We supply toys to a national retail chain that reopens its prices every spring. It wants a beginner's quadcopter that shows its camera picture on a phone, for users of 14 and up, at 50 dollars on the shelf.

1. 50,000 a year, at no more than 14 dollars each ex works. Bought parts must be catalogue sizes, so that we can change suppliers.
2. We are plastics moulders with hand assembly. Our presses take mouldings up to 170 mm long, and our tool room builds at most four slides into a mould.
3. With propellers fitted and free to turn, it fits a box of 370 x 370 x 165 mm inside.
4. Ready to fly it weighs 140 g.
5. It hovers for 7 minutes on one charge, drawing about 16 W.
6. With the cell down to 3.5 V, full throttle still lifts 1.25 times its weight.
7. It takes our stock lithium cell: 3.7 V, 750 mAh, 43 x 25 x 9 mm, 19 g. The user changes it without tools and charges it outside the craft.
8. It takes our stock 720p Wi-Fi module: boards 17 x 16 mm, 17.3 mm deep with its 7 mm lens barrel, 1 W, four wires. The complete camera weighs at most 10 g.
9. The user tilts the camera by hand from level to at least 40 degrees down, and it stays there. It clears the ground by 10 mm at any setting.
10. It flies into walls. Each rotor's mount takes a knock of 25 N from ahead without damage.
11. If a rotor is blocked, the motors stop within a second.
12. It holds its height by itself. At 30 m, at dusk, the link holds and the user can tell front from rear.
13. The user replaces a propeller with one small screwdriver and can see which one belongs where.
14. On the shelf it should recall a film crew's drone: dark, with parts that look like metal.

## Design

**What seven minutes demand of the rotors**

The cell holds 0.75 Ah x 3.7 V = 2.8 Wh. Seven minutes at 16 W take 1.9 Wh, which leaves a third for climbing. Hover power therefore decides the rotor's size.

The ideal power for a given lift falls as the diameter grows. I set the hubs 180 mm apart in a square with rotors of 153 mm. The discs span 180 + 153 = 333 mm and clear each other by 27 mm. Rotors of 65 mm, driven directly, would be cheaper. For the same lift they need 153/65 = 2.4 times the ideal power, and the cell can give only half as much again.

**A small motor for a large rotor**

Brushless motors would turn these rotors well, but each needs a three-phase controller, and the price does not carry four. A brushed coreless motor of 8.5 x 20 mm needs one MOSFET. It gives 0.66 mN m per ampere, while I estimate 4.2 mN m for a rotor in hover. Driven directly it would draw 6.5 A and turn 6.5² x 0.45 = 19 W into heat.

One spur stage of 11 and 64 teeth, module 0.3, gives 5.82 to 1. At 90% efficiency the rotor gets 3.48 mN m per ampere. At 2 A, less 0.18 A idle current, that is 6.3 mN m at about 5,570 rpm. I estimate 50 g of lift at 5,000 rpm, so full throttle gives 50 x (5,570/5,000)² = 62 g a rotor, nearly 250 g in all.

The controller reads a shunt under each MOSFET, holds the current to 3 A, and stops all four motors if one stays there for half a second. At low throttle, where a blocked motor draws less, it goes by the sign in point 11 below.

**A frame too large for the press**

The hubs lie 255 mm apart across the diagonal, so the frame cannot be one moulding. I use aluminium tube, 8 mm with a 0.4 mm wall. Two side tubes each carry two rotor pods, and a cross tube joins each side tube to the body. The bare tubes also supply some of the metal look.

Four arms in an X would save the two T-joints. But the arms must rise outward, here by 14 degrees, because the blade tips pass only about 8 mm beside the body in plan. They should run above it, so that a bent blade slides over. Four rising tubes share no flat plane. Two opposite ones do, and the body can part along it.

A knock of 25 N from ahead acts 63.5 mm from the body's sleeve: 25 x 63.5 = 1,590 N mm. The tube's section modulus is 17.3 mm³, so it sees 92 MPa, where 6063-T6 yields at about 170. The same tube in ABS would break. Tapered pegs in cross holes keep the cross tubes from twisting. These 3.5 mm holes weaken the very sides that the knock bends. The first lies 14 mm inside the body's sleeve, which has taken over part of the load by then, but I haven't worked out the stress there.

**A body that parts through the arms**

The chassis is two ABS mouldings that close on both cross tubes from front and rear, with four screws. Each half needs four slides, the tool room's limit. Webs before and behind the sleeves carry the knock into the walls. The lever there is 77.7 mm, and each half's web, 1.2 mm thick, reaches 13 mm from the joint. The tube's seat takes 4 mm of that, but the half sleeve makes up for it, so I count a plain strip of 1.2 x 13 mm. With half the moment it sees 970/34 = 29 MPa, against about 40 for ABS. Of plain tube and web, the web is the weaker.

The cell lies below the tubes and the flight board above them. The nose with its belly skin, and the top shell, are polypropylene, mostly 0.8 mm thick, which gives in a crash. Two pierced ABS plates, painted silver, close the sides.

**One moulding sets the gears' centres**

In each pod a nylon carrier holds both the bearing tower and the motor's sleeve, so the 11.3 mm between gear and pinion depends on one part. The rotor's steel shaft runs in two oiled bronze bushes with 25 mm between their flanges. A steel washer takes the lift.

Nylon has its price. It grows when damp and thins the gears' overlap, and straight from the mould it is so stiff that the motor goes in hard. Carriers must be conditioned before assembly.

Housing, cover and carrier are the same at all four corners, so each mould makes 200,000 a year. Propellers come in two hands.

**Cell, camera and legs**

The cell slides out behind, through a door whose sprung latch opens with a finger. I estimate that each press would strain a latch 1.6 mm thick by 1.6%, close to what ABS bears again and again. So the door is acetal and its latch 1 mm thick, which brings the strain down to about 1%. The open door hangs down toward the camera, so the user should first set the camera level; a tilted one stops the door sooner.

The camera's case has two ears that a screw squeezes onto a lug. Friction holds the angle, and flats on the lug end the tilt at level and at 45 degrees. The lowest point of its swing is about 14.6 mm above the floor. The two legs come from one polypropylene mould and stand 97 mm apart, clear of the camera.

**Wires through the tubes**

Each pod has two motor wires and two lamp wires. They run inside the side tube and cross tube, rise through notches in the board's edges, and end in one keyed plug. Lips in the sockets keep them off the sawn edges.

All loads together reach 8.4 A at full throttle, and a switch for that is large and dear. A 0.1 A slide switch works a MOSFET instead. A barometer under foam holds the height. The pods' lamps are red in front and green behind. A strip on the body's tail is lit too. In red it could mislead the user from behind, so it is moulded in the green of the rear lenses and has a green lamp.

**Assembly and repair**

1. The T-joints close round the tubes. Pods are filled on the bench and pushed onto the side tubes, while their wires are drawn through on a cord; then their covers are screwed on.
2. The chassis closes round both arms.
3. Switch, board and plugs go in from above, then the cell and its door.
4. The nose slides on from ahead. Its belly skin holds the door's pegs in their forks.
5. Top shell, side plates, legs, camera and propellers follow.

A propeller is held by one cross screw. One raised pip marks a clockwise propeller and its end of the T-joint; two mark the others.

**Check against the brief**

1. Price: not costed. Brushed motors, single MOSFETs, the small switch and shared pod mouldings serve it. Catalogue parts: met, with common sizes of motor, bush, plug and screw.
2. Moulding limits: met. The longest moulding is the 153 mm propeller, and no mould has more than four slides.
3. Box: met, at 333 x 333 x 146 mm.
4. Mass: missed. The parts add up to about 161 g, some 20 g over. Rotors, motors and pods make up about 66 g of that. The cell is given and the shells are already thin, so I see no cheap way to save 20 g. Question to the buyer: may it weigh 161 g?
5. Hover: not shown. 7 minutes at 16 W take 67% of the cell, but the brief's 16 W go with 140 g. Four motors at 1.4 A and the camera come to 5.9 A; drawn steadily, that would be 22 W and 92% of the cell. The MOSFETs chop the current, so the cell gives less. How much less must be worked out before release, then tested at 161 g.
6. Lift at 3.5 V: estimated at 225 g, 1.4 times the real weight. To be tested.
7. Cell: met with the camera level. The bay is about 26 x 9.8 mm inside, and the cell comes out with its own plug for charging. How long the door's moulded latch lasts is to be tested.
8. Camera: module fits. Its mass is open: I estimate about 9 g with its bracket, too close to 10 g to call. It must be weighed complete, with wires and plug; if it is over, the bracket must become lighter.
9. Tilt and clearance: met, at 45 degrees and about 14.6 mm. How long the friction lasts is to be tested.
10. Knock: by the sums above, plain tube and web hold at 25 N, and the web would give at about 25 x 40/29 = 34 N. Peg holes, pod and T-joint are not worked out, and must be before I release the frame. To be tested.
11. Blocked rotor: to be tested. The motors stop after half a second at 3 A, but a blocked motor draws that only above 3 A x 0.535 ohm = 1.6 V. At low throttle the firmware goes by another sign: it also stops all four when a motor's current stays for half a second above half of its voltage divided by 0.535 ohm. A blocked motor draws less as it warms, but still more than this half; a free rotor does so only as it starts.
12. Height, link and lamps at 30 m: to be tested.
13. Propeller change: met, with one screw and the pips.
14. Looks: for the chain to judge.

I won't release the model below until the price is costed, the open sums in points 5 and 10 are worked out and hold, the complete camera is shown to weigh at most 10 g, the tests above are passed and the buyer has accepted the weight.

design.py (build123d, millimetres) builds the pieces and their assembly, and ends with product, the parts list, where each made piece names the folder of its shop programs. Its other words: bodies: what moves as one, the first standing still; joins: how the copies of a body hold; joints: a tree, each at 0 in the pose drawn; after: joints that move first; holds_by: the pair that keeps a setting, or hand, or load; stops: copies that meet at the end of a range; couples: gears, screws, belts and cables; cables: drawn only; order: each copy with the way it comes from, and how far; show: about six seconds of the product at work; comes_out: pulls right out; limbs: a latch, tab or flap that bends as part of its piece; yearly: how many are made in a year; spec: the ratings, loads, sizes and flows of such a product; drives: what moves each axis; tools: tool points with their payload; balances: it walks, flies, swims or balances. Part 1 of 3:

FILE: design.py
"""Toy FPV quadcopter: H-frame, four geared rotors, Wi-Fi camera between truss skids.

The nose points to -y and the craft's left side to +x. Heights (_Z) count from the floor.
"""

import math
from bisect import bisect
from functools import cache
from itertools import accumulate

from build123d import *


# ---- Mouldings and screws
WALL, SKIN = 0.95, 0.8  # SKIN: the polypropylene shells, which give in a crash
RIB_T = 1.1  # at the root
DRAFT = 1.0
FINE_DRAFT = 0.6  # ribs, bosses, bores and long walls
LEAD_IN = 0.3
SCREW_D, PILOT_D, PILOT_L, CLEAR_D, BOSS_D, WELL_D = 1.7, 1.35, 6, 1.9, 3.6, 3.7  # pan-head tapping screw 1.7
BIG_SCREW_D, BIG_PILOT_D, BIG_CLEAR_D, BIG_BOSS_D, BIG_WELL_D = 2.3, 1.85, 2.5, 4.4, 4.9  # pan-head tapping screw 2.3
HUB_SCREW_D, HUB_PILOT_D, HUB_CLEAR_D = 1.2, 0.95, 1.25  # pan-head tapping screw 1.2

# ---- Frame
HUB = 90  # rotor axes from the centre, along x and y
TUBE_Z = 110
TUBE_D, TUBE_WALL = 8, 0.4
SOCKET_D = 8.05
DIHEDRAL = 14  # the cross tubes rise outward
CROSS_START, CROSS_L = 6, 81  # from the side tube's axis
CROSS_PEGS, PEG_D, PEG_HOLE_D = (4, 9.5), 3.6, 3.5  # tapered pegs wedge in their holes against twisting, from each end of a cross tube
TUBE_PILOT_D = 1.3  # the screws form their thread in a side tube's top wall, and so clock it without play
SLIT = 0.3  # between the halves of a clamp, so that they bear on the tube
SAW_GAP, LIP_D = 0.3, 6.8  # room at each end of a tube, and the lip that keeps the wires off its edge
WIRE_PORT_D = 5.5  # side tube into cross tube
TEE_L, TEE_D, TEE_STUB_L, TEE_STUB_D = 22, 10.4, 22, 10  # of one half
TEE_COLLAR, TEE_COLLAR_L = 0.7, 1.8
TEE_PIN_Y, TEE_LUG_UP, TEE_LUG_DOWN = 11, 7.2, 8
PIP_D, PIP_H, PIP_PITCH, TEE_PIP_Y = 1.4, 0.35, 2.2, 15.6  # one pip on a clockwise propeller and on the T-joint's end that points to its pod, two on the others
EAR_AT, EAR_OFF, EAR_D = 16.5, 6.5, 4  # clamp screws above and below the cross tube
EAR_T, EAR_BOSS_T = 3.2, 5.3
LINK_L, LINK_T, LINK_W = 60, 2.2, 2.6

# ---- Rotor drive, in the pod's frame: the rotor axis is z and +y points along the side tube
MODULE, PINION_TEETH, GEAR_TEETH, TOOTH_SHIFT, TOOTH_THINNING = 0.3, 11, 64, 0.3, 0.02
MOTOR_Y = MODULE * (PINION_TEETH + GEAR_TEETH) / 2 + 0.05
MOTOR_D, MOTOR_L, MOTOR_SHAFT_D, MOTOR_SHAFT_OUT, MOTOR_NOSE_D = 8.5, 20, 1, 5, 3  # coreless 8520
MOTOR_Z = 101.8  # its front face, looking down
MOTOR_BAND_L, MOTOR_SEAT_L, MOTOR_GRIP = 2.8, 14, 0.15  # the can slips into a band; two springy staves press it with straight ribs, drawn free and deep enough for damp, warm nylon
MOTOR_STAVES, MOTOR_SLOT_W, MOTOR_RING_D = 3, 5, 13.8  # the ring is the bridge round the staves
PINION_Z, PINION_T, PINION_BORE = 97.6, 3.2, 0.97
SHAFT_Z, SHAFT_TOP_Z, SHAFT_D = 97, 139, 1.96
SHAFT_HEAD_D, SHAFT_HEAD_T, KNURL_D, KNURL_L = 3, 0.6, 2.15, 3.4
FLAT_Y, FLAT_L = 0.58, 2.4  # the flat at the shaft's tip
GEAR_Z = SHAFT_Z + SHAFT_HEAD_T
GEAR_HUB_D, GEAR_HUB_L, GEAR_BORE = 4.4, 3.8, 2.05
GEAR_RIM_UP, GEAR_T, GEAR_RIM_D, GEAR_WEB, GEAR_HOLE_D, GEAR_HOLES = 0.7, 2, 16.2, 1, 3.6, 6
WASHER_D, WASHER_BORE, WASHER_T = 4, 2.05, 0.3
BUSH_BORE, BUSH_D, BUSH_L, BUSH_FLANGE_D, BUSH_FLANGE_T, BUSH_FIT = 2, 4, 3, 5, 0.6, 0.06
TOWER_Z = GEAR_Z + GEAR_HUB_L + WASHER_T + BUSH_FLANGE_T
TOWER_TOP_Z, TOWER_D, TOWER_BORE = 127.3, 5.8, 3.7
END_PLAY, REST_D = 0.3, 2.2  # at rest the shaft's head stands on a post in the leg

# ---- Propeller
STEM_Z, STEM_D = TOWER_TOP_Z + BUSH_FLANGE_T + END_PLAY + 0.2, 4
PROP_HUB_D, PROP_HUB_Z, PROP_WAIST_Z, PROP_HUB_TOP_Z = 9.2, 133, 137.4, 140.3
PROP_SPIGOT_D, PROP_SPIGOT_L, PROP_RIB, PROP_BORE = 3.8, 3.9, 3, 2
HUB_SCREW_Z, HUB_SCREW_SEAT = 135.2, 3.6
CAP_TOP_Z = 146
CAP_FIT, CAP_RING, CAP_RING_UP = 0.08, 0.1, 3.1  # a ring in the cap clicks into the spigot
BLADE_EDGE = 0.6
# radius, chord ahead of and behind the axis, height of the leading edge, pitch angle, thickness
BLADE = [(3.4, 2.4, 2.4, 139.5, 20, 1.7), (7, 3.2, 4.4, 139.7, 22, 1.6), (11, 4.8, 9, 140, 22, 1.4), (16, 6.2, 12.6, 140.2, 20, 1.2),
         (22, 6.8, 13.2, 140.3, 18, 1.1), (30, 7, 12.4, 140.4, 16, 1), (40, 6.8, 10.8, 140.4, 14, 0.9), (50, 6.3, 9.2, 140.4, 13, 0.9),
         (59, 5.6, 7.8, 140.4, 12, 0.8), (66, 4.9, 6.6, 140.4, 11, 0.8), (71, 4, 5.4, 140.3, 11, 0.8), (74.5, 2.8, 3.9, 140.1, 11, 0.8), (76.5, 1.2, 1.9, 139.8, 11, 0.8)]
CAMBER = 0.04
BLADE_ANGLES = (43, 137, 46, 124)  # front left, front right, rear right, rear left

# ---- Pod
SEAM_Z = 116.4  # between housing and cover
POD_HALF, POD_WAIST_Z, POD_FRONT, POD_KNEE_Z, POD_FACE_HALF = 11.8, 97, 17.8, 100, 8
POD_CORNER = (POD_FACE_HALF + POD_FRONT) / math.sqrt(2)  # the bevels beside the face
FOOT_Z, FOOT_HALF, FOOT_FRONT, FOOT_BACK = 77, 5.8, 7, 2
POD_KEEL = [(3.6, 87.5), (14.5, 95.3), (20, 101.5)]  # the inboard side, y and z
POD_BACK_BEVEL, POD_BACK_ANGLE, POD_SHIN = 12.3, 30, (7.2, 86)  # to clear the gear
TOE_HALF, TOE_L, TOE_T, TOE_ROOT_T, TOE_CURL, TOE_FORK = 3.4, 11.5, 1, 2, 1.8, 3.2
POD_RIB_Y, POD_RIB_W, POD_RIB_OUT = 0.6, 2.2, 0.7
NECK_HALF, NECK_TAPER, NECK_END, NECK_Z, NECK_BEVEL = 9.3, 3.5, 35, 101.5, 3.6  # half width at the rotor's axis, taper in degrees
POD_EDGE_R, NOSE_EDGE_R = 1.6, 2.6
TUBE_END, TUBE_LIP_T, TUBE_SEAT_L, NECK_SCREW_Y = 22, 0.8, 1, 29
NECK_BOSS_Z = 117.4  # the housing's boss, on which the cover is screwed
POD_BOSS_X, POD_BOSS_Y = 7.3, -11.8
BRIDGE_T, BRIDGE_HALF, BRIDGE_EAR_D, WEB_T = 1.2, 3.4, 4.4, 1.15
COVER_TOP_Z, NECK_TOP_Z, COVER_LEAN = 119.8, 118.6, 6
TURRET_D, TURRET_TOP_Z, TURRET_LEAN, HUMP_D = 19.4, 123.9, 3, 11.6
CONE_D, CONE_TOP_D = 11, 7.6
VENT_W, VENT_D, VENT_Z, VENT_ANGLES = 4.4, 13, 121.6, (30, 150, 240, 300)  # over the turret's edge, from VENT_D outward and VENT_Z upward
HUMP_SPINE, HUMP_VENT_YS, HUMP_VENT_Z, MOTOR_END_PLAY = 1.8, (10.6, 17.6), 120.4, 0.2  # the motor's end lies open either side of a spine
FIN_X, FIN_YS, FIN_H = 10, (-10.4, -3), 1.6
LENS_W, LENS_H, LENS_PROUD, LENS_R, LENS_WALL, LENS_FLANGE, LENS_PLAY = 11.5, 14, 1.2, 45, 1.05, 0.8, 0.15  # LENS_R: its domed face
LAMP_T, LAMP_INSET, LAMP_PAD_X, LAMP_PAD_Y = 0.8, 0.65, 2.2, -4.4
LENS_POCKET = 0.5  # its floor behind the pod's face
LENS_BACK = SKIN + LENS_PLAY + LENS_WALL + LAMP_T

# ---- Body
NOSE_Y, NOSE_LOW_Z, NOSE_HIGH_Z, NOSE_HALF, RIDGE_HALF = -67, 81, 93.5, 8, 6.5
CROWN_Y, CROWN_Z, CROWN_R, SHOULDER_ANGLE = -26, 126.2, 60, 35
BODY_HALF, CHEEK_Y, HOOD_END = 20, -32, -3
CHIN_Y, CHIN_HALF, CHIN_ANGLE, KEEL_Z, KEEL_HALF, KEEL_FULL_Y, KEEL_END, KEEL_RIM_Z = -33, 9, 50, 62, 15, -22, 29, 68.5
WINDOW = [(-39, 69.4), (-46, 79.5), (-45, 97), (-34.5, 105.5)]  # front edge of the side opening, y and z
PLATE_GAP, PLATE_COLUMN_Y, PLATE_END, PLATE_LOW_Z, PLATE_TOP_Z, PLATE_KNEE_Y = 0.15, -31, 12, 73, 84.2, -22
PLATE_SLOTS = [(-40.2, 97, 5, 2.8, 15), (-41.4, 91.4, 5.4, 3, 15), (-41.6, 85.6, 5.4, 3, 15),  # y, z, length, width, angle
               (-34.6, 100.4, 3.6, 2.2, 90), (-35, 93.2, 3.8, 2.2, 90), (-35, 86.6, 3.6, 2.2, 90), (-28.4, 78, 14, 6, 28), (2.6, 78.6, 8.4, 2.8, 68)]
PLATE_EYE = (-40.6, 78.8, 6)
PLATE_FIX_Z, PLATE_PEG_Y, PLATE_PEG_D, PLATE_SCREW_Y = 78, -12, 1.9, 8.4
PLATE_LUG_ZS, PLATE_FLANGE_X, PLATE_FLANGE_TOP_Z = (82.5, 93.5), 16.6, 99  # what backs the plates
CHASSIS_HALF, CHASSIS_L, CHASSIS_Z, DECK_Z = 14.6, 26, 70, 103  # length of one half
DECK_T, FRONT_HATCH_YS, REAR_HATCH_YS, BAY_TOP_Z, LEDGE_W, LEDGE_L = 1.3, (-15.5, 1), (3.5, 12), 81, 4, 12
BAY_VENT_HALF, BAY_VENT_YS, FRONT_WINDOW_ZS = 7, ((-23, -15.5), (2.5, 10.5), (15.5, 23)), (82.2, 97.6)
ROOT_AT, ROOT_SCREW_Y, ROOT_BOSS_L = 63.5, -9, 6.5  # the arm's sleeve ends ROOT_AT from the side tube
ROOT_WEB_T, ROOT_WEB_MOUTH, ROOT_WEB_L = 1.2, 5.4, 13  # before and behind the sleeves, against a knock on an arm
WIRE_NOTCH_HALF, WIRE_NOTCH_ZS = 3.3, (87.5, 97)  # where the wires leave the cross tubes
RAMP_X, RAMP_ANGLE = 10.5, 30  # two ribs lead the cell under the bulkhead
TAIL_VENT_HALF, TAIL_VENT_YS = 12, (29.5, 38.5)
STAY_X, STAY_Y = 18.2, -6  # stays under the hood
SKID_SCREW_X, SKID_SCREW_Y, BRACKET_SCREW_Y, BELLY_SEAT_Z = 10.5, 13, -6, 59
SHELL_END, SHELL_TAIL = 57, 13
SHELL_ROWS = [(HOOD_END + 0.05, 20.2, 126.3), (12, 19.9, 125.4), (28, 19.2, 122.2), (41, 18.2, 118.6), (SHELL_END, 16.2, 113.5)]  # y, half width, top
SHELL_FULLNESS = 2.8
TAIL_LENS_W, TAIL_LENS_YS, TAIL_LENS_PROUD, TAIL_LENS_TOP_Z = 4.4, (35.5, 48), 2, 121
TAIL_PLUG_W, TAIL_PLUG_YS, TAIL_PLUG_Z, TAIL_PLUG_FIT = 2.4, (37, 43.5), 115, 0.08  # pressed into a collar of the shell
SHELL_SCREW_X, SHELL_SCREW_Y, SHELL_TAB_X, SHELL_TAB_Y, SHELL_TAB_W = 9.5, 44, 17.7, 14, 1.8
HINGE_Y, HINGE_Z, HINGE_D, HINGE_PLAY = CHASSIS_L + 0.65, 64.05, 2.4, 0.2  # the pegs lie on the keel
DOOR_HALF, DOOR_TAB_HALF, DOOR_TOP_Z, DOOR_T, DOOR_RIB_Z, DOOR_LIP_L = 14.2, 9, 89, 1.2, 74.2, 1.8
FORK_T, FORK_TOP_Z = 1.6, 68
LATCH_HALF, LATCH_T, LATCH_Y, LATCH_Z, LATCH_R = 6.5, 1, 15, 96.6, 1.6  # a V-spring; the centre and inner radius of its bend
LATCH_FALL, LATCH_RISE, LATCH_PRELOAD = 30, 15, 0.2  # degrees: one leg falls to the door, the other rises to the deck and presses on it with a pip
CRANK_Y, TAB_Z, TAB_END, TAB_T = 30, 89, 38, 1.3  # the finger's tab hangs behind the door
BARB_Y, BARB_L, BARB_CATCH, BARB_ANGLE, BARB_PLAY = 24.4, 5.4, 0.9, 25, 0.35

# ---- Electrics
BOARD_HALF, BOARD_YS, BOARD_T, BOARD_Z, BOARD_R = 16, (-23, 29), 0.8, 106.5, 3
BOARD_HOLE_X, BOARD_HOLE_Y, BOARD_HOLE_D = 11.5, 19, 2
BOARD_NOTCH_X, BOARD_NOTCH_YS, BOARD_REST_AT = 10, (-3.5, 2.5), (7, 1.8)  # the pods' wires rise through the notches
SUPPLY_PAD_X, SUPPLY_PAD_Y, RELIEF_X, RELIEF_Y, RELIEF_D = 2, 13.6, 1.6, 5.2, 1.8  # the battery lead is woven through two holes, which take its pull
PITCH, FINE_PITCH = 2, 1.25  # of plugs and switch pins
# Plugs and their sockets: width, thickness and length of the socket, and how far the plug stands out of it
POD_PLUG, POD_PLUG_X, POD_PLUG_YS = (9.9, 4.5, 6, 2), 9.5, (12.6, 6.2)  # JST PH, four poles; rows of the front and the rear pods
LEAD_PLUG, LEAD_PLUG_AT = (6.75, 3.2, 4.2, 1.6), (0, 26)  # Molex PicoBlade, four poles
SWITCH_PLUG, SWITCH_PLUG_AT = (4.25, 3.2, 4.2, 1.6), (8, 26)  # Molex PicoBlade, two poles
POWER_PLUG, POWER_Y = (6.6, 4.2, 9, 7), 15  # in line, two poles; it lies on the cell, and its leads let it out of the bay
AERIAL_PAD, BAROMETER_AT, FOAM_D, FOAM_BORE, FOAM_T = (14, -12), (-10.8, -8.6), 9.6, 3.6, 2
CELL_W, CELL_L, CELL_T, CELL_Y, CELL_Z = 25, 43, 9, -3, 71.2  # 902540 pouch with its protection board
PULL_XS, PULL_L, PULL_T = (-10, -1), 7, 0.3  # a tab of folded tape at its end
SWITCH_L, SWITCH_W, SWITCH_H, SWITCH_LEVER, SWITCH_TRAVEL = 8.6, 4.4, 4.5, (2, 1.5, 4), 2
PORT_W, PORT_T, PORT_L, PORT_OUT, PORT_X, PORT_Y = 9.8, 4.4, 8, 3, 1, -18  # four-pole socket, 2.0 pitch
SOCKET_FLANGE, SOCKET_EAR, SOCKET_PLAY = 0.8, 0.6, 0.1
TIE_BUNDLE, TIE_W, TIE_T, TIE_HEAD = 2.6, 2.5, 1, (5, 4.7, 3.6)  # cable tie 2.5 x 100

# ---- Skid
TRACK, PAD_Y, PAD_L, PAD_W, PAD_T = 48.5, 49, 13, 10.4, 2.8  # TRACK is half of it
RAIL_W, RAIL_END, RAIL_KNEE, RAIL_Z, RAIL_TOP_Z, RAIL_END_Z, RAIL_WALL = 4.6, 55, 31, 4.8, 11.6, 7.6, 0.85
STRUT_LEAN, STRUT_TOP_X = 0.3, 11.7
OUTER_STRUT = [(11, 25), (21, 20.8), (31, 17), (41, 13.5), (51, 10.5), (61, 8)]  # z and y
INNER_STRUT = [(11, 9.6), (16, 8), (21, 6.1), (26, 3.7), (30, 1.7), (33.5, 0.9), (37, 2), (40.5, 4.7), (44, 8), (47, 11.4)]
OUTER_STRUT_SIZE, INNER_STRUT_SIZE = (3.2, 5.6, 3.9), (2.4, 2.8, 3.2)  # thickness at the foot and at the top, width
SADDLE_X, SADDLE_W, SADDLE_L, SADDLE_WAIST, SADDLE_WAIST_T = 7.2, 9, 32, 4.6, 1.2

# ---- Camera
TILT_Y, TILT_Z, TILT_RANGE = 11.5, 42, 45
BRACKET_Z, BRACKET_HALF, BRACKET_FRONT, BRACKET_BACK = 56.3, 8.5, -29, 24
TRAY_HALF, TRAY_FRONT, TRAY_BACK = 6.9, -13.6, 18.4  # ribs between bracket and keel
HOOK_HALF, HOOK_Y, HOOK_T, HOOK_L = 6, 21, 1.3, 2  # it slides forward over the keel
POST_STEPS = [(11.4, 52), (9.6, 47.4)]  # diameter, lower end
LUG_T, LUG_FRONT, LUG_BACK, TILT_EAR_D, TILT_EAR_T, TILT_BOSS_T = 3, 4, 7, 7, 1.6, 4.2
CASE_HALF, CASE_FRONT, CASE_BACK, CASE_Z, CASE_TOP_Z, CASE_R, CASE_EDGE_R = 12, 2.5, 26, 15.5, 37.5, 5.2, 4
SNOUT_HALF, SNOUT_Y, SNOUT_H, SNOUT_R, OPTIC_Z = 8.4, -0.5, 13, 3, 22.8
BEZEL_D, BEZEL_L, BARREL_D = 9.4, 1.8, 7
STUB_Y, STUB_Z, STUB_D, STUB_OUT = 10.4, 27, 6.6, 2.4
CASE_WIRE_D, CASE_SCREW_Y, CASE_SCREW_ZS, CASE_SCREW_SEAT = 3, 20.8, (20.9, 32.1), 1.5
MODULE_HALF, MODULE_Y, MODULE_T, MODULE_Z, MODULE_H, MODULE_RIB_ZS = 8.5, 11, 4.5, 17.6, 16, (21, 32)
CASE_VENT_W, CASE_VENT_HALF, LOW_VENT_YS, TOP_VENT_YS, REAR_VENT_ZS = 1.5, 7.5, (10, 13, 16), (17, 19.8), (23, 30)
CASE_WIRE_Z = (CASE_Z + CASE_TOP_Z) / 2

UP, DOWN, LEFT, RIGHT, AHEAD, ASTERN = (0, 0, 1), (0, 0, -1), (1, 0, 0), (-1, 0, 0), (0, -1, 0), (0, 1, 0)
SIDES = (1, -1)


def sin(degrees):
    return math.sin(math.radians(degrees))


def cos(degrees):
    return math.cos(math.radians(degrees))


def tan(degrees):
    return math.tan(math.radians(degrees))


# The left arm's frame: its origin is on the side tube's axis, and the cross tube runs along -x.
ARM = Pos(HUB, 0, TUBE_Z) * Rot(0, -DIHEDRAL, 0)
ARMS = [ARM, Rot(0, 0, 180) * ARM]
PODS = [Pos(x * HUB, y * HUB, 0) * Rot(0, 0, 90 + 90 * y) for x, y in ((1, -1), (-1, -1), (-1, 1), (1, 1))]
LENS_SEAT = Pos(0, -POD_FRONT, SEAM_Z) * Rot(90 + DRAFT, 0, 0)
# The door's frame: y runs along the spring's lower leg, from the heel of its bend.
LATCH_HEEL = Vector(0, LATCH_Y, LATCH_Z) + Vector(0, -cos(LATCH_FALL), sin(LATCH_FALL)) * (LATCH_R + LATCH_T / 2)
DOOR_SEAT = Pos(LATCH_HEEL) * Rot(-LATCH_FALL, 0, 0) * Pos(-LATCH_HEEL)
ROOT_SCREW_X, _, LINK_SCREW_Z = (ARM * Pos(-EAR_AT - LINK_L, 0, -EAR_OFF)).position
ROOT_SCREW_ZS = (LINK_SCREW_Z, LINK_SCREW_Z + 2 * EAR_OFF / cos(DIHEDRAL))


# ---------------------------------------------------------------- Shapes that many pieces use


def outline(points):
    """A polygon in the XY plane; a third number at a point rounds that corner."""
    with BuildSketch() as sketch:
        Polygon(*[p[:2] for p in points], align=None)
        for x, y, radius in (p for p in points if len(p) > 2):
            fillet(sketch.vertices().sort_by_distance((x, y, 0))[0], radius)
    return sketch.sketch


def symmetric(half):
    """A list of points and its mirror image about the second axis."""
    return [*half, *[(-p[0], *p[1:]) for p in reversed(half) if p[0]]]


def prism(plane, points, length, draft=0):
    """An outline on a plane, extruded along the normal and narrowing by its draft."""
    with BuildPart() as part:
        with BuildSketch(plane):
            add(outline(points))
        extrude(amount=length, taper=draft)
    return part.part


def rectangle(u0, u1, v0, v1, *radius):
    return [(u0, v0, *radius), (u1, v0, *radius), (u1, v1, *radius), (u0, v1, *radius)]


def block(x0, x1, y0, y1, z0, z1):
    (x0, x1), (y0, y1), (z0, z1) = sorted((x0, x1)), sorted((y0, y1)), sorted((z0, z1))
    return Solid.make_box(x1 - x0, y1 - y0, z1 - z0, Plane((x0, y0, z0)))


def post(at, way, diameter, length, draft=0):
    """A boss or pin from a point along a way; with draft it widens as it goes."""
    plane = Plane(at, z_dir=way)
    if draft:
        return Solid.make_cone(diameter / 2, diameter / 2 + length * tan(draft), length, plane)
    return Solid.make_cylinder(diameter / 2, length, plane)


def turned(profile, at=(0, 0, 0), way=UP):
    """A profile of (radius, length) revolved about an axis."""
    with BuildPart() as part:
        with BuildSketch(Plane.XZ):
            add(outline(profile))
        revolve(axis=Axis.Z)
    return part.part.moved(Plane(at, z_dir=way).location)


def pilot(at, way, depth, diameter=PILOT_D):
    """A hole with a lead-in at its mouth."""
    r = diameter / 2
    return turned([(0, 0), (r + LEAD_IN / 2, 0), (r, LEAD_IN), (r, depth), (0, depth)], at, way)


def carved(views, inset=0):
    """The body that has these outlines, each seen square to its plane; with inset, the room inside its walls."""
    with BuildPart() as part:
        for k, (plane, points) in enumerate(views):
            with BuildSketch(plane.offset(-200)):
                add(outline(points))
                if inset:
                    offset(amount=-inset, kind=Kind.INTERSECTION)
            extrude(amount=400, mode=Mode.INTERSECT if k else Mode.ADD)
    return part.part


def softened(views, radius, inset=0):
    """A carved body with all its edges rounded."""
    with BuildPart() as part:
        add(carved(views, radius))
        offset(amount=radius - inset)
    return part.part


# ---------------------------------------------------------------- Rotor and drive


def blade_line(row, hand):
    """Leading edge, crown and trailing edge of the mean line at one radius."""
    radius, ahead, behind, height, pitch, _ = row
    chord = ahead + behind
    lead, trail = Vector(radius, hand * ahead, height), Vector(radius, -hand * behind, height - chord * tan(pitch))
    return lead, (lead + trail) / 2 + Vector(0, 0, CAMBER * chord), trail


def blade_section(row, hand):
    lead, crown, trail = blade_line(row, hand)
    edge, thick = Vector(0, 0, BLADE_EDGE / 2), Vector(0, 0, row[5] / 2)
    return Wire([Edge.make_three_point_arc(lead + edge, crown + thick, trail + edge), Edge.make_line(trail + edge, trail - edge),
                 Edge.make_three_point_arc(trail - edge, crown - thick, lead - edge), Edge.make_line(lead - edge, lead + edge)])


def hub_screw_hole():
    clear, bite, head = HUB_CLEAR_D / 2, HUB_PILOT_D / 2, HUB_SCREW_D * 1.1
    profile = [(0, -30), (head, -30), (head, -HUB_SCREW_SEAT), (clear, -HUB_SCREW_SEAT), (clear, 0), (bite, 0), (bite, PROP_HUB_D / 2), (0, PROP_HUB_D / 2)]
    return turned(profile, (0, 0, HUB_SCREW_Z), ASTERN)


def cap_ring(radius, z):
    """The profile's points, upward, where the cap's ring lies in the spigot."""
    return [(radius, z + CAP_RING_UP - 0.5), (radius - CAP_RING, z + CAP_RING_UP), (radius, z + CAP_RING_UP + 0.3)]


def shaft_flat(play=0):
    """What the shaft's tip lacks. In the propeller's bore it stands further off, and has a ramp."""
    face, start = FLAT_Y + play, SHAFT_TOP_Z - FLAT_L
    return prism(Plane.YZ.offset(-SHAFT_D), [(face, SHAFT_TOP_Z), (face, start + (0.8 if play else 0)), (SHAFT_D / 2 + 0.1, start), (SHAFT_D / 2 + 0.1, SHAFT_TOP_Z)], 2 * SHAFT_D)


def blade_pips(hand):
    row = BLADE[2]
    lead, crown, trail = blade_line(row, hand)
    count, along = (3 + hand) // 2, (lead - trail).normalized()
    return [post(crown + along * PIP_PITCH * (k - (count - 1) / 2), UP, PIP_D + 0.3, row[5] / 2 + PIP_H + 0.2, -8) for k in range(count)]


def make_propeller(hand):
    """hand 1 turns anticlockwise from above, -1 clockwise."""
    hub, stem, spigot, top = PROP_HUB_D / 2, STEM_D / 2, PROP_SPIGOT_D / 2, PROP_HUB_TOP_Z + PROP_SPIGOT_L
    with BuildPart() as propeller:
        add(turned([(0, STEM_Z), (stem - 0.1, STEM_Z), (stem, PROP_HUB_Z), (hub - 0.2, PROP_HUB_Z), (hub, PROP_WAIST_Z), (hub, PROP_HUB_TOP_Z),
                    (spigot, PROP_HUB_TOP_Z), *cap_ring(spigot, PROP_HUB_TOP_Z), (spigot, top - LEAD_IN), (spigot - LEAD_IN, top), (0, top)]))
        blade = Solid.make_loft([blade_section(row, hand) for row in BLADE])
        add([shape.rotate(Axis.Z, turn) for shape in (blade, *blade_pips(hand)) for turn in (0, 180)])
        with BuildSketch(Plane.XY.offset(PROP_HUB_Z)):  # cored from below, either side of the screw's rib
            Circle(hub - 1.2)
            Circle(stem + 0.1, mode=Mode.SUBTRACT)
            Rectangle(PROP_RIB, PROP_HUB_D, mode=Mode.SUBTRACT)
        extrude(amount=PROP_WAIST_Z - PROP_HUB_Z + 1, taper=DRAFT, mode=Mode.SUBTRACT)
        add(pilot((0, 0, STEM_Z), UP, SHAFT_TOP_Z - STEM_Z, PROP_BORE) - shaft_flat(0.02), mode=Mode.SUBTRACT)  # its flat and its floor bring the cross holes into line
        add(hub_screw_hole(), mode=Mode.SUBTRACT)
    return propeller.part


def make_propeller_cw():
    return make_propeller(-1)


def make_propeller_ccw():
    return make_propeller(1)


def make_hub_cap():
    rim, bore, high = PROP_HUB_D / 2 - 0.1, (PROP_SPIGOT_D - CAP_FIT) / 2, CAP_TOP_Z - PROP_HUB_TOP_Z
    with BuildPart() as cap:
        with BuildSketch(Plane.XZ):
            with BuildLine():
                Spline((rim, 0), (rim * 0.77, high * 0.66), (0, high), tangents=((-0.05, 1), (-1, 0)))
                Polyline((0, high), (0, PROP_SPIGOT_L + 0.3), (bore, PROP_SPIGOT_L + 0.3), *cap_ring(bore, 0)[::-1], (bore, LEAD_IN), (bore + LEAD_IN / 2, 0),
                         (bore + SKIN, 0), (bore + SKIN + 0.05, high * 0.3), (rim - SKIN - 0.25, high * 0.3), (rim - SKIN, 0), (rim, 0))
            make_face()
        revolve(axis=Axis.Z)
    return cap.part


def shaft_profile(journal=SHAFT_D):
    head, seat, seat_top = SHAFT_HEAD_D / 2, KNURL_D / 2, GEAR_Z + KNURL_L
    return [(0, SHAFT_Z), (head - 0.2, SHAFT_Z), (head, SHAFT_Z + 0.2), (head, GEAR_Z), (seat, GEAR_Z), (seat, seat_top), (journal / 2, seat_top + 0.3),
            (journal / 2, SHAFT_TOP_Z - LEAD_IN), (journal / 2 - 0.2, SHAFT_TOP_Z), (0, SHAFT_TOP_Z)]


def make_rotor_shaft():
    """Headed pin: the head takes the lift from the gear's hub, the knurl its torque."""
    with BuildPart() as shaft:
        add(turned(shaft_profile()))
        add([post((0, -SHAFT_D, HUB_SCREW_Z), ASTERN, HUB_CLEAR_D, 2 * SHAFT_D), shaft_flat()], mode=Mode.SUBTRACT)
    return shaft.part


def gear_outline(teeth, shift):
    """Involute spur teeth, 20 degrees, with a tooth on +x."""
    pitch = MODULE * teeth / 2
    base, tip, root = pitch * cos(20), pitch + MODULE * (1 + shift), pitch - MODULE * (1.25 - shift)
    involute = lambda r: math.tan(a := math.acos(min(base / r, 1))) - a
    half = lambda r: (MODULE * (math.pi / 2 + 2 * shift * tan(20)) - TOOTH_THINNING) / (2 * pitch) + involute(pitch) - involute(r)
    at = lambda r, angle: (r * math.cos(angle), r * math.sin(angle))
    start, step, edges = max(base, root), 2 * math.pi / teeth, []
    for middle in (k * step for k in range(teeth)):
        for side in SIDES:
            edges.append(Edge.make_three_point_arc(*[at(r, middle + side * half(r)) for r in (start, (start + tip) / 2, tip)]))
            if root < base:
                edges.append(Edge.make_line(at(root, middle + side * half(base)), at(base, middle + side * half(base))))
        edges.append(Edge.make_line(at(tip, middle - half(tip)), at(tip, middle + half(tip))))
        edges.append(Edge.make_line(at(root, middle + half(start)), at(root, middle + step - half(start))))
    return Face(Wire(edges))


def make_main_gear():
    rim = GEAR_Z + GEAR_RIM_UP
    with BuildPart() as gear:
        with BuildSketch(Plane.XY.offset(rim)):
            add(gear_outline(GEAR_TEETH, -TOOTH_SHIFT))
            with PolarLocations((GEAR_RIM_D + GEAR_HUB_D) / 4, GEAR_HOLES):
                Circle(GEAR_HOLE_D / 2, mode=Mode.SUBTRACT)
        extrude(amount=GEAR_T)
        for z, way in ((rim, UP), (rim + GEAR_T, DOWN)):
            add(post((0, 0, z), way, GEAR_RIM_D, (GEAR_T - GEAR_WEB) / 2, -20), mode=Mode.SUBTRACT)
        add(post((0, 0, GEAR_Z), UP, GEAR_HUB_D, GEAR_HUB_L))
        add(pilot((0, 0, GEAR_Z), UP, GEAR_HUB_L, GEAR_BORE), mode=Mode.SUBTRACT)
    return gear.part


def make_pinion():
    with BuildPart() as pinion:
        with BuildSketch():
            add(gear_outline(PINION_TEETH, TOOTH_SHIFT))
        extrude(amount=PINION_T)
        add(pilot((0, 0, PINION_T), DOWN, PINION_T, PINION_BORE), mode=Mode.SUBTRACT)
    return pinion.part


def motor_slots():
    """They bare half of the can to the air, and let the staves between them spring."""
    foot, reach = MOTOR_Z + MOTOR_BAND_L, MOTOR_D / 2 + WALL + 0.1
    high = SEAM_Z + BRIDGE_T - foot
    slot = prism(Plane.XY.offset(foot), rectangle(-MOTOR_SLOT_W / 2, MOTOR_SLOT_W / 2, 2, 2 * reach), high, -FINE_DRAFT) & post((0, 0, foot), UP, 2 * reach, high, 2.5)
    return [Pos(0, MOTOR_Y) * slot.rotate(Axis.Z, 360 * k / MOTOR_STAVES) for k in range(MOTOR_STAVES)]


def make_carrier():
    """Bearing tower and motor sleeve under one bridge, so that one moulding sets the gears' centres."""
    top, seat, sleeve_z = SEAM_Z + BRIDGE_T, BUSH_L - BUSH_FLANGE_T, MOTOR_Z - WALL
    bush, bore, can = (BUSH_D - BUSH_FIT) / 2, TOWER_BORE / 2, MOTOR_D / 2
    with BuildPart() as carrier:
        with BuildSketch(Plane.XY.offset(SEAM_Z)):  # bridge: screwed in front, its tail shut in between housing and cover
            add(outline(symmetric([(POD_BOSS_X, POD_BOSS_Y - 1.6), (POD_BOSS_X, POD_BOSS_Y + 1.6), (BRIDGE_HALF, -3), (BRIDGE_HALF, TUBE_END + TUBE_SEAT_L)])))
            with Locations(*[(side * POD_BOSS_X, POD_BOSS_Y) for side in SIDES]):
                Circle(BRIDGE_EAR_D / 2)
            with Locations((0, MOTOR_Y)):
                Circle(MOTOR_RING_D / 2)
            with Locations((0, -POD_FRONT + LENS_BACK + LENS_PLAY)):
                Rectangle(3, 3, align=(Align.CENTER, Align.MIN))
        extrude(amount=BRIDGE_T)
        add(post((0, 0, TOWER_Z), UP, TOWER_D, SEAM_Z - TOWER_Z, FINE_DRAFT))
        add(post((0, 0, TOWER_TOP_Z), DOWN, TOWER_D, TOWER_TOP_Z - top, FINE_DRAFT))
        add(post((0, MOTOR_Y, sleeve_z), UP, 2 * (can + WALL), SEAM_Z - sleeve_z, FINE_DRAFT))
        under = Plane((0, 0, SEAM_Z), x_dir=RIGHT, z_dir=DOWN)
        add(prism(under, rectangle(-WEB_T / 2, WEB_T / 2, -POD_FRONT + LENS_BACK + LENS_PLAY, 0), LENS_H * 0.55, FINE_DRAFT))  # backs the lamp board
        add(prism(under, rectangle(-WEB_T / 2 - 0.05, WEB_T / 2 + 0.05, 0, MOTOR_Y), SEAM_Z - TOWER_Z - 1, FINE_DRAFT))
        add(turned([(0, TOWER_Z), (bush + 0.1, TOWER_Z), (bush, TOWER_Z + LEAD_IN), (bush, TOWER_Z + seat + 0.1), (bore, TOWER_Z + seat + 0.1), (bore - 0.13, SEAM_Z),
                    (bore, TOWER_TOP_Z - seat - 0.1), (bush, TOWER_TOP_Z - seat - 0.1), (bush, TOWER_TOP_Z - LEAD_IN), (bush + 0.1, TOWER_TOP_Z), (0, TOWER_TOP_Z)]), mode=Mode.SUBTRACT)
        add(turned([(0, sleeve_z), (2.5, sleeve_z), (2.5, MOTOR_Z), (can, MOTOR_Z), (can, MOTOR_Z + MOTOR_BAND_L), (can + 0.12, top - LEAD_IN), (can + 0.3, top), (0, top)], (0, MOTOR_Y, 0)), mode=Mode.SUBTRACT)
        add(motor_slots(), mode=Mode.SUBTRACT)
        rib = lambda foot, grip: turned([(0, foot), (0.5, foot), (0.5, MOTOR_SEAT_L - 1), (0.3, MOTOR_SEAT_L), (0, MOTOR_SEAT_L)], (0, grip - can - 0.5, MOTOR_Z))
        add(Pos(0, MOTOR_Y) * rib(MOTOR_BAND_L, 0))  # flush with the band on the stiff stave: the can lies against it, and so it sets the gears' centres
        add([Pos(0, MOTOR_Y) * rib(0, MOTOR_GRIP).rotate(Axis.Z, 360 * k / MOTOR_STAVES) for k in range(1, MOTOR_STAVES)])
        add([post((side * POD_BOSS_X, POD_BOSS_Y, SEAM_Z), UP, CLEAR_D, BRIDGE_T) for side in SIDES], mode=Mode.SUBTRACT)
    return carrier.part


# ---------------------------------------------------------------- Pod

POD_ABOVE = SEAM_Z + 10  # the outlines run on past the open top


def upright(size, z=POD_ABOVE):
    """The point at height z of a drafted wall that has this size at the seam."""
    return (size + math.copysign(1, size) * (z - SEAM_Z) * tan(DRAFT), z)


def bevel_views(angle, profile):
    """Two mirrored faces of the pod, whose normals lie at this angle to x."""
    ways = [Vector(side * cos(angle), sin(angle), 0) for side in SIDES]
    return [(Plane((0, 0, 0), x_dir=way, z_dir=way.cross(Vector(UP))), [(-40, profile[0][1]), *profile, (-40, POD_ABOVE)]) for way in ways]


@cache
def pod_skin(inset=0):
    """Tapering leg and tube neck as one solid, open at the seam."""
    foot_corner = (FOOT_HALF - 1.6 + FOOT_FRONT) * cos(45)
    leg = [(Plane.XZ, symmetric([(FOOT_HALF, FOOT_Z), upright(POD_HALF, POD_WAIST_Z), upright(POD_HALF)])),
           (Plane.YZ, [upright(-POD_FRONT), upright(-POD_FRONT, POD_KNEE_Z), (-FOOT_FRONT, FOOT_Z), (FOOT_BACK, FOOT_Z), *POD_KEEL, (POD_KEEL[-1][0] + 0.5, POD_ABOVE)]),
           *bevel_views(-45, [(foot_corner - 2.1, FOOT_Z - 5), upright(POD_CORNER, POD_KNEE_Z), upright(POD_CORNER)]),
           *bevel_views(POD_BACK_ANGLE, [(FOOT_HALF, FOOT_Z - 5), POD_SHIN, upright(POD_BACK_BEVEL, POD_KNEE_Z), upright(POD_BACK_BEVEL)])]
    neck = [(Plane.YZ, [(0, NECK_Z), (NECK_END - 2, NECK_Z), upright(NECK_END, NECK_Z + 2), upright(NECK_END), (0, POD_ABOVE)]),
            *bevel_views(NECK_TAPER, [(NECK_HALF - 2 * NECK_BEVEL, NECK_Z - NECK_BEVEL), upright(NECK_HALF, NECK_Z + NECK_BEVEL), upright(NECK_HALF)])]
    with BuildPart() as skin:
        add([softened(views, POD_EDGE_R, inset) for views in (leg, neck)])
        split(bisect_by=Plane.XY.offset(SEAM_Z + inset), keep=Keep.BOTTOM)
    return skin.part


def lens_shape(grow, top):
    """Flat above and round below, in the lens's frame; it widens upward with the notch's draft."""
    half, centre = LENS_W / 2 + grow, LENS_W / 2 - LENS_H
    foot = half + centre * tan(DRAFT)
    with BuildSketch() as sketch:
        with BuildLine():
            Polyline((foot, centre), (half + top * tan(DRAFT), top), (-half - top * tan(DRAFT), top), (-foot, centre))
            ThreePointArc((-foot, centre), (0, centre - foot), (foot, centre))
        make_face()
    return sketch.sketch


def lens_notch():
    return Solid.extrude((LENS_SEAT * Pos(0, 0, -2 * SKIN) * lens_shape(0, 2)).face(), (0, -3 * SKIN, 0))


def pod_window():
    # The opening over the toe lets air to the gears and the core to the toe
    return prism(Plane((0, 0, POD_WAIST_Z), x_dir=RIGHT, z_dir=DOWN), rectangle(-TOE_HALF - 0.5, TOE_HALF + 0.5, -2, TOE_L + 0.6), POD_WAIST_Z - FOOT_Z - TOE_T, DRAFT)


def toe_line(lift):
    return [(-1, FOOT_Z + lift), (TOE_L - 3.5, FOOT_Z + lift, 4 - lift), (TOE_L, FOOT_Z + TOE_CURL + lift)]


def toe_fork():
    return prism(Plane.XY.offset(FOOT_Z - 1), rectangle(-TOE_FORK / 2, TOE_FORK / 2, FOOT_BACK + 1.5, TOE_L + 3, TOE_FORK / 2 - 0.2), TOE_CURL + TOE_T + 2)


def tube_socket():
    lip, bore, floor = LIP_D / 2, SOCKET_D / 2, TUBE_END - SAW_GAP
    profile = [(0, floor - TUBE_LIP_T), (lip, floor - TUBE_LIP_T), (lip, floor), (bore, floor), (bore, NECK_END - LEAD_IN), (bore + LEAD_IN, NECK_END), (bore + LEAD_IN, 70), (0, 70)]
    return turned(profile, (0, 0, TUBE_Z), ASTERN)


def neck_coring():
    return post((0, NECK_SCREW_Y, TUBE_Z - SOCKET_D / 2 - SKIN), DOWN, PILOT_D, TUBE_Z - NECK_Z - TUBE_D / 2, DRAFT)


def make_pod_housing():
    grown = (SEAM_Z - FOOT_Z) * tan(FINE_DRAFT)
    with BuildPart() as inside:
        for side in SIDES:
            add(post((side * POD_BOSS_X, POD_BOSS_Y, SEAM_Z), DOWN, BOSS_D - 0.3, SEAM_Z - FOOT_Z, FINE_DRAFT))
            to_bevel = Plane((side * POD_BOSS_X, POD_BOSS_Y, FOOT_Z), x_dir=(side, -1, 0), z_dir=UP)
            add(prism(to_bevel, rectangle(0, POD_HALF / 2, -SKIN / 2 - grown, SKIN / 2 + grown), SEAM_Z - FOOT_Z - 2, FINE_DRAFT))
        for half, end in ((POD_HALF, TUBE_END - SAW_GAP + 0.35), (SOCKET_D / 2 + WALL, TUBE_END + TUBE_SEAT_L)):  # a cross wall, and on it the seat for the tube's end
            add(prism(Plane.XY.offset(NECK_Z), rectangle(-half, half, TUBE_END - SAW_GAP - TUBE_LIP_T, end), SEAM_Z - NECK_Z, FINE_DRAFT))
        add(prism(Plane.XY.offset(NECK_Z), rectangle(-POD_HALF, POD_HALF, NECK_SCREW_Y - RIB_T / 2, NECK_SCREW_Y + RIB_T / 2), SEAM_Z - NECK_Z, FINE_DRAFT))
        add(pod_skin(SKIN / 2), mode=Mode.INTERSECT)
        add(post((0, NECK_SCREW_Y, NECK_BOSS_Z), DOWN, BOSS_D, NECK_BOSS_Z - NECK_Z - SKIN / 2, FINE_DRAFT))
    with BuildPart() as housing:
        add(pod_skin())
        for side in SIDES:  # a rib at the end of each flank
            rib = [(side * (POD_HALF - 0.6), POD_KNEE_Z), (side * (POD_HALF + POD_RIB_OUT - 0.3), POD_KNEE_Z + 3), (side * (POD_HALF + POD_RIB_OUT), SEAM_Z), (side * (POD_HALF - 0.6), SEAM_Z)]
            add(carved([(Plane.XZ, rib), (Plane.YZ, [(POD_RIB_Y - POD_RIB_W / 2 + 0.3, POD_KNEE_Z), (POD_RIB_Y + POD_RIB_W / 2 - 0.3, POD_KNEE_Z), (POD_RIB_Y + POD_RIB_W / 2, SEAM_Z), (POD_RIB_Y - POD_RIB_W / 2, SEAM_Z)])]))
        add(pod_skin(SKIN), mode=Mode.SUBTRACT)
        add(inside.part)
        add([lens_notch(), pod_window(), tube_socket(), neck_coring(), pilot((0, NECK_SCREW_Y, NECK_BOSS_Z), DOWN, NECK_BOSS_Z - TUBE_Z)], mode=Mode.SUBTRACT)
        add([pilot((side * POD_BOSS_X, POD_BOSS_Y, SEAM_Z), DOWN, PILOT_L) for side in SIDES], mode=Mode.SUBTRACT)
        add(prism(Plane.YZ.offset(-TOE_HALF), [*toe_line(0), *toe_line(TOE_T)[:0:-1], (FOOT_BACK, FOOT_Z + TOE_ROOT_T), (-1, FOOT_Z + TOE_ROOT_T)], 2 * TOE_HALF))
        add(block(-POD_HALF, POD_HALF, -2.4, FOOT_BACK + 1, FOOT_Z, FOOT_Z + TOE_ROOT_T - 0.05) & pod_skin(SKIN / 2))  # a sill ties the toe to the flanks
        add(toe_fork(), mode=Mode.SUBTRACT)
        add(post((0, 0, SHAFT_Z - END_PLAY), DOWN, REST_D, SHAFT_Z - END_PLAY - FOOT_Z - TOE_T, DRAFT))
    return housing.part


@cache
def cover_skin(inset=0):
    leaning = lambda size, z: (size - math.copysign(1, size) * (z - SEAM_Z) * tan(COVER_LEAN), z)
    low = SEAM_Z - 5
    flanks = lambda angle, size: bevel_views(angle, [leaning(size, low), leaning(size, POD_ABOVE)])
    ends = lambda front, back, top: (Plane.YZ, [leaning(front, low), leaning(back, low), leaning(back, top), leaning(front, top)])
    head = [ends(-POD_FRONT, POD_KEEL[-1][0], COVER_TOP_Z), *flanks(0, POD_HALF), *flanks(-45, POD_CORNER), *flanks(POD_BACK_ANGLE, POD_BACK_BEVEL)]
    neck = [ends(2, NECK_END, NECK_TOP_Z), *flanks(NECK_TAPER, NECK_HALF)]
    with BuildPart() as skin:
        add([softened(views, POD_EDGE_R, inset) for views in (head, neck)])
        split(bisect_by=Plane.XY.offset(SEAM_Z - inset))
        high = TURRET_TOP_Z - inset - SEAM_Z
        add(post((0, 0, SEAM_Z + 0.8), UP, TURRET_D - 2 * inset, high - 0.8, -TURRET_LEAN))
        add(post((0, MOTOR_Y, SEAM_Z + 0.8), UP, HUMP_D - 2 * inset, high - 1.2, -TURRET_LEAN))
        add(turned([(0, SEAM_Z + high), (CONE_D / 2 - inset * 0.6, SEAM_Z + high), (CONE_TOP_D / 2 - inset * 0.6, TOWER_TOP_Z - 0.1 - inset), (0, TOWER_TOP_Z - 0.1 - inset)]))
    return skin.part


def cover_wells():
    """Where each screw's head seats, the end of its boss, and the cover's top there."""
    front = [((side * POD_BOSS_X, POD_BOSS_Y, SEAM_Z + BRIDGE_T + SKIN), SEAM_Z + BRIDGE_T, COVER_TOP_Z) for side in SIDES]
    return [*front, ((0, NECK_SCREW_Y, NECK_BOSS_Z + SKIN), NECK_BOSS_Z, COVER_TOP_Z)]


def cover_openings():
    vent = prism(Plane.XY.offset(VENT_Z), rectangle(VENT_D / 2, TURRET_D / 2 + 0.5, -VENT_W / 2, VENT_W / 2), TOWER_TOP_Z - VENT_Z, -DRAFT)
    hump = prism(Plane.XY.offset(HUMP_VENT_Z), rectangle(HUMP_SPINE / 2, HUMP_D / 2 + 0.5, *HUMP_VENT_YS), TOWER_TOP_Z - HUMP_VENT_Z, -DRAFT)
    return [*[vent.rotate(Axis.Z, angle) for angle in VENT_ANGLES], *both_sides([hump]), *[post(seat, UP, WELL_D, top - seat[2] + 0.5, DRAFT) for seat, _, top in cover_wells()]]


def make_pod_cover():
    stop_z, (fin_front, fin_back) = MOTOR_Z + MOTOR_L + MOTOR_END_PLAY, FIN_YS
    with BuildPart() as cover:
        add(cover_skin())
        add(cover_skin(SKIN), mode=Mode.SUBTRACT)
        for (x, y, _), end, top in cover_wells():
            add(post((x, y, end), UP, WELL_D + 2 * SKIN, top - end - SKIN / 2, DRAFT))
            add(post((x, y, end), UP, CLEAR_D, top - end), mode=Mode.SUBTRACT)
        fin = [(fin_front, COVER_TOP_Z - SKIN / 2), (fin_front + 0.4, COVER_TOP_Z + FIN_H, 0.5), (fin_back, COVER_TOP_Z + FIN_H / 2, 0.5), (fin_back + 0.4, COVER_TOP_Z - SKIN / 2)]
        add(both_sides([prism(Plane.YZ.offset(FIN_X - SKIN / 2), fin, SKIN)]))
        add(block(-SKIN / 2, SKIN / 2, MOTOR_Y + 1, MOTOR_Y + HUMP_D / 2 - SKIN, stop_z, TURRET_TOP_Z - SKIN))  # keeps the motor down in its sleeve
        add(cover_openings(), mode=Mode.SUBTRACT)
        add(post((0, 0, TURRET_TOP_Z), UP, TOWER_D + 0.4, TOWER_TOP_Z - TURRET_TOP_Z), mode=Mode.SUBTRACT)  # backs the tower in a knock
    return cover.part


def make_lens():
    """Its face looks along +z. The flange slides down behind the housing's wall and holds the lamp board."""
    flange = -SKIN - LENS_PLAY
    with BuildPart() as lens:
        with BuildSketch(Plane.XY.offset(flange)):
            add(lens_shape(-LENS_PLAY, -LENS_PLAY))
        extrude(amount=LENS_PROUD - flange, taper=DRAFT)
        with Locations((0, -LENS_H / 2, LENS_PROUD - LENS_R)):
            Sphere(LENS_R, rotation=(90, 0, 0), mode=Mode.INTERSECT)
        with BuildSketch(Plane.XY.offset(-LENS_BACK)):
            add(lens_shape(LENS_FLANGE, -LENS_PLAY))
        extrude(amount=LENS_BACK + flange, taper=DRAFT)
        with BuildSketch(Plane.XY.offset(-LENS_BACK)):
            add(lens_shape(0.2 - LAMP_INSET, -LENS_WALL - LENS_PLAY))
        extrude(amount=LAMP_T, mode=Mode.SUBTRACT)
        with BuildSketch(Plane.XY.offset(-LENS_BACK)):
            add(lens_shape(-LENS_WALL - LENS_PLAY - 0.1, -LENS_WALL - LENS_PLAY - 0.7))
        extrude(amount=LENS_BACK - LENS_POCKET, mode=Mode.SUBTRACT)
    return lens.part


def make_lamp_board():
    with BuildPart() as board:
        with BuildSketch():
            add(lens_shape(-LAMP_INSET, -LENS_WALL - LENS_PLAY - 0.2))
        extrude(amount=LAMP_T)
    return board.part


# ---------------------------------------------------------------- Arms

SIDE_TUBE_L = 2 * (HUB - TUBE_END)


def side_tube_holes():
    """Start, way, diameter and depth of each hole, in the arm's frame. Only the top wall takes screws, so that a tube put in end for end takes none."""
    plumb = Vector(-sin(DIHEDRAL), 0, -cos(DIHEDRAL))
    pins = [(Vector(0, side * y, 0) - way * TUBE_D / 2, way, TUBE_PILOT_D, 2 * TUBE_WALL) for side in SIDES for y, way in ((TEE_PIN_Y, Vector(DOWN)), (HUB - NECK_SCREW_Y, plumb))]
    return [*pins, (Vector(-TUBE_D / 2, 0, 0), Vector(LEFT), WIRE_PORT_D, TUBE_D / 2)]


def cross_tube_holes():
    return [(Vector(x, -TUBE_D / 2, 0), Vector(ASTERN), PEG_HOLE_D, TUBE_D) for at in CROSS_PEGS for x in (at, CROSS_L - at)]

def make_tube(plane, length, holes):
    with BuildPart() as tube:
        with BuildSketch(plane):
            Circle(TUBE_D / 2)
            Circle(TUBE_D / 2 - TUBE_WALL, mode=Mode.SUBTRACT)
        extrude(amount=length)
        add([post(at - way * 0.1, way, diameter, depth + 0.2) for at, way, diameter, depth in holes], mode=Mode.SUBTRACT)
    return tube.part


def make_side_tube():
    return make_tube(Plane.XZ.offset(-SIDE_TUBE_L / 2), SIDE_TUBE_L, side_tube_holes())


def make_cross_tube():
    return make_tube(Plane.YZ, CROSS_L, cross_tube_holes())


def link_gap(start, end):
    """Room for the link's eye under a cross tube, in the arm's frame."""
    return block(-start, -end, -LINK_T / 2, LINK_T / 2, -2, -EAR_OFF - EAR_D)


def tube_peg(along, side):
    return post((-along, side * (TUBE_D / 2 + 0.4), 0), (0, -side, 0), PEG_D, 1.7, -2)


def tee_hollows(side):
    """What the slide forms in a T-joint's half: tube seats, the link's gap and the clamp screws' holes."""
    seat = SOCKET_D / 2
    bore = turned([(0, -1), (seat + 0.2, -1), (seat, TEE_L - 3), (seat, TEE_L + 1), (0, TEE_L + 1)], way=(0, side, 0))
    saddle = turned([(0, 0), (LIP_D / 2, 0), (LIP_D / 2, CROSS_START - SAW_GAP), (TUBE_D / 2, CROSS_START - SAW_GAP), (TUBE_D / 2, TEE_STUB_L + 1), (0, TEE_STUB_L + 1)], way=RIGHT)
    screws = [post((-EAR_AT, -side, z), (0, side, 0), PILOT_D if side > 0 else CLEAR_D, EAR_BOSS_T + 1.2) for z in (EAR_OFF, -EAR_OFF)]
    return [bore, saddle, link_gap(EAR_AT - EAR_D / 2 - 0.5, TEE_STUB_L + 1), *screws]


def make_tee_half(side):
    """Slides along the side tube and closes on the cross tube. side -1 bears the screws' heads, 1 their threads."""
    sleeve, stub, thick = TEE_D / 2, TEE_STUB_D / 2, EAR_BOSS_T if side > 0 else EAR_T
    with BuildPart() as half:
        for radius, length, way in ((sleeve, TEE_L, (0, side, 0)), (stub, TEE_STUB_L, RIGHT)):
            collar = length - TEE_COLLAR_L
            add(turned([(0, 0), (radius, 0), (radius, collar - 0.5), (radius + TEE_COLLAR, collar), (radius + TEE_COLLAR, length - 0.3), (TUBE_D / 2 - 0.2, length), (0, length)], way=way))
        for up in SIDES:
            tip, lean = up * (EAR_OFF + EAR_D / 2), (EAR_OFF + EAR_D / 2) * tan(DRAFT)
            add(carved([(Plane.XZ, [(-EAR_AT - EAR_D / 2 - lean, 0), (-EAR_AT + EAR_D / 2 + lean, 0), (-EAR_AT + EAR_D / 2, tip, 1.9), (-EAR_AT - EAR_D / 2, tip, 1.9)]),
                        (Plane.YZ, [(-side, 0), (side * (thick + EAR_OFF * tan(FINE_DRAFT)), 0), (side * (thick - 4 * tan(FINE_DRAFT)), up * (EAR_OFF + 4)), (-side, up * (EAR_OFF + 4))])]))
        add(post((0, side * TEE_PIN_Y, TEE_LUG_UP), DOWN, BOSS_D + 0.4, TEE_LUG_UP, DRAFT))
        add([post((0, side * (TEE_PIP_Y + k * PIP_PITCH), sleeve + PIP_H), DOWN, PIP_D, 2 * PIP_H, 8) for k in range((3 + side) // 2)])
        add(post((0, side * TEE_PIN_Y, -TEE_LUG_DOWN), UP, BOSS_D, TEE_LUG_DOWN, DRAFT))
        add(block(-30, 30, side * SLIT / 2, -side * 30, -30, 30), mode=Mode.SUBTRACT)
        add(tee_hollows(side), mode=Mode.SUBTRACT)
        add(pilot((0, side * TEE_PIN_Y, TEE_LUG_UP), DOWN, TEE_LUG_UP), mode=Mode.SUBTRACT)
        add(post((0, side * TEE_PIN_Y, -sleeve), DOWN, PILOT_D, TEE_LUG_DOWN, DRAFT), mode=Mode.SUBTRACT)  # cores the lower lug
        add([tube_peg(CROSS_START + at, side) for at in CROSS_PEGS])
    return half.part


def make_tee_cap():
    return make_tee_half(-1)


def make_tee_body():
    return make_tee_half(1)


def make_link():
    with BuildPart() as link:
        with BuildSketch(Plane.XY.offset(-LINK_T / 2)):
            Rectangle(LINK_L, LINK_W)
            with GridLocations(LINK_L, 0, 2, 1):
                Circle(EAR_D / 2)
                Circle(CLEAR_D / 2, mode=Mode.SUBTRACT)
        extrude(amount=LINK_T)
        chamfer(link.edges().filter_by(Axis.X), LEAD_IN)
    return link.part


# ---------------------------------------------------------------- Body


def keel_floor(y):
    """Height of the keel's inner face, which has draft toward the tail."""
    return KEEL_Z + SKIN + (KEEL_END - y) * tan(FINE_DRAFT)


def body_half(y):
    return BODY_HALF + (y - CHEEK_Y) * tan(FINE_DRAFT)


def cheek_half(y):
    return NOSE_HALF + (y - NOSE_Y) * (BODY_HALF - NOSE_HALF) / (CHEEK_Y - NOSE_Y)


def hood_edge(y):
    return WINDOW[-1][1] + (y - WINDOW[-1][0]) * tan(FINE_DRAFT)


def deck_under(y):
    return DECK_Z - DECK_T + (y - CHASSIS_L) * tan(FINE_DRAFT)


@cache
def nose_skin(inset=0):
    """Ridge, shoulders, cheeks and chin, running on past the keel's end."""
    end, rise = KEEL_END + 10, (KEEL_END + 10 - CROWN_Y) * tan(FINE_DRAFT)
    floor = lambda y: KEEL_Z + (keel_floor(y) - SKIN - KEEL_Z) * inset / SKIN
    shoulder = lambda x, z: x * cos(SHOULDER_ANGLE) + z * sin(SHOULDER_ANGLE)
    chin = lambda x, z: x * cos(CHIN_ANGLE) - z * sin(CHIN_ANGLE)
    views = [(Plane.YZ, [(NOSE_Y, NOSE_LOW_Z), (CHIN_Y, floor(CHIN_Y)), (end, floor(end)), (end, CROWN_Z + rise), (CROWN_Y, CROWN_Z, CROWN_R), (NOSE_Y, NOSE_HIGH_Z)]),
             (Plane.XY, symmetric([(cheek_half(NOSE_Y - 4), NOSE_Y - 4), (BODY_HALF, CHEEK_Y, 30), (body_half(end), end + 2)]))]
    for side in SIDES:
        for angle, profile in (
            (SHOULDER_ANGLE, [(NOSE_Y - 5, shoulder(RIDGE_HALF, NOSE_HIGH_Z - 4)), (CROWN_Y, shoulder(RIDGE_HALF, CROWN_Z), CROWN_R * 1.45), (end + 4, shoulder(RIDGE_HALF, CROWN_Z) + rise)]),
            (-CHIN_ANGLE, [(NOSE_Y - 5, chin(RIDGE_HALF - 0.4, NOSE_LOW_Z + 2.8)), (CHIN_Y, chin(CHIN_HALF, KEEL_Z), 20), (KEEL_FULL_Y, chin(KEEL_HALF, KEEL_Z), 20), (end + 4, chin(KEEL_HALF, KEEL_Z) + rise)]),
        ):
            normal = Vector(side * cos(angle), 0, sin(angle))
            plane = Plane((0, 0, 0), x_dir=ASTERN, z_dir=Vector(ASTERN).cross(normal))
            views.append((plane, [*profile, (profile[-1][0], -200), (profile[0][0], -200)]))
    with BuildPart() as skin:
        add(carved(views, inset))
        fillet(skin.edges(), NOSE_EDGE_R - inset)
    return skin.part


def side_opening():
    """Right through the nose from side to side, and open toward the tail."""
    return prism(Plane.YZ.offset(-60), [*WINDOW, (HOOD_END, hood_edge(HOOD_END)), (HOOD_END, 170), (80, 170), (80, 20), (KEEL_END, 20), (KEEL_END, KEEL_RIM_Z)], 120)


def belly_screws():
    return [*[(x * SKID_SCREW_X, y * SKID_SCREW_Y) for x in SIDES for y in SIDES], (0, BRACKET_SCREW_Y)]


def keel_holes():
    """For the camera's socket, the belly screws, and a notch for the bracket's hook and the door's swing."""
    under, door_y, wide, long = Plane.XY.offset(KEEL_Z - 1), HINGE_Y - HINGE_D / 2 - 0.4, PORT_W / 2 + SOCKET_PLAY, PORT_T / 2 + SOCKET_PLAY
    socket = rectangle(PORT_X - wide, PORT_X + wide, PORT_Y - long, PORT_Y + long)
    notch = symmetric([(HOOK_HALF + 0.3, HOOK_Y - 0.3), (HOOK_HALF + 0.3, door_y), (DOOR_TAB_HALF + 0.3, door_y), (DOOR_TAB_HALF + 0.3, KEEL_END)])
    return [prism(under, socket, 2.8), prism(under, notch, 2.8), *[post((x, y, KEEL_Z - 1), UP, BIG_CLEAR_D, 2.8) for x, y in belly_screws()]]
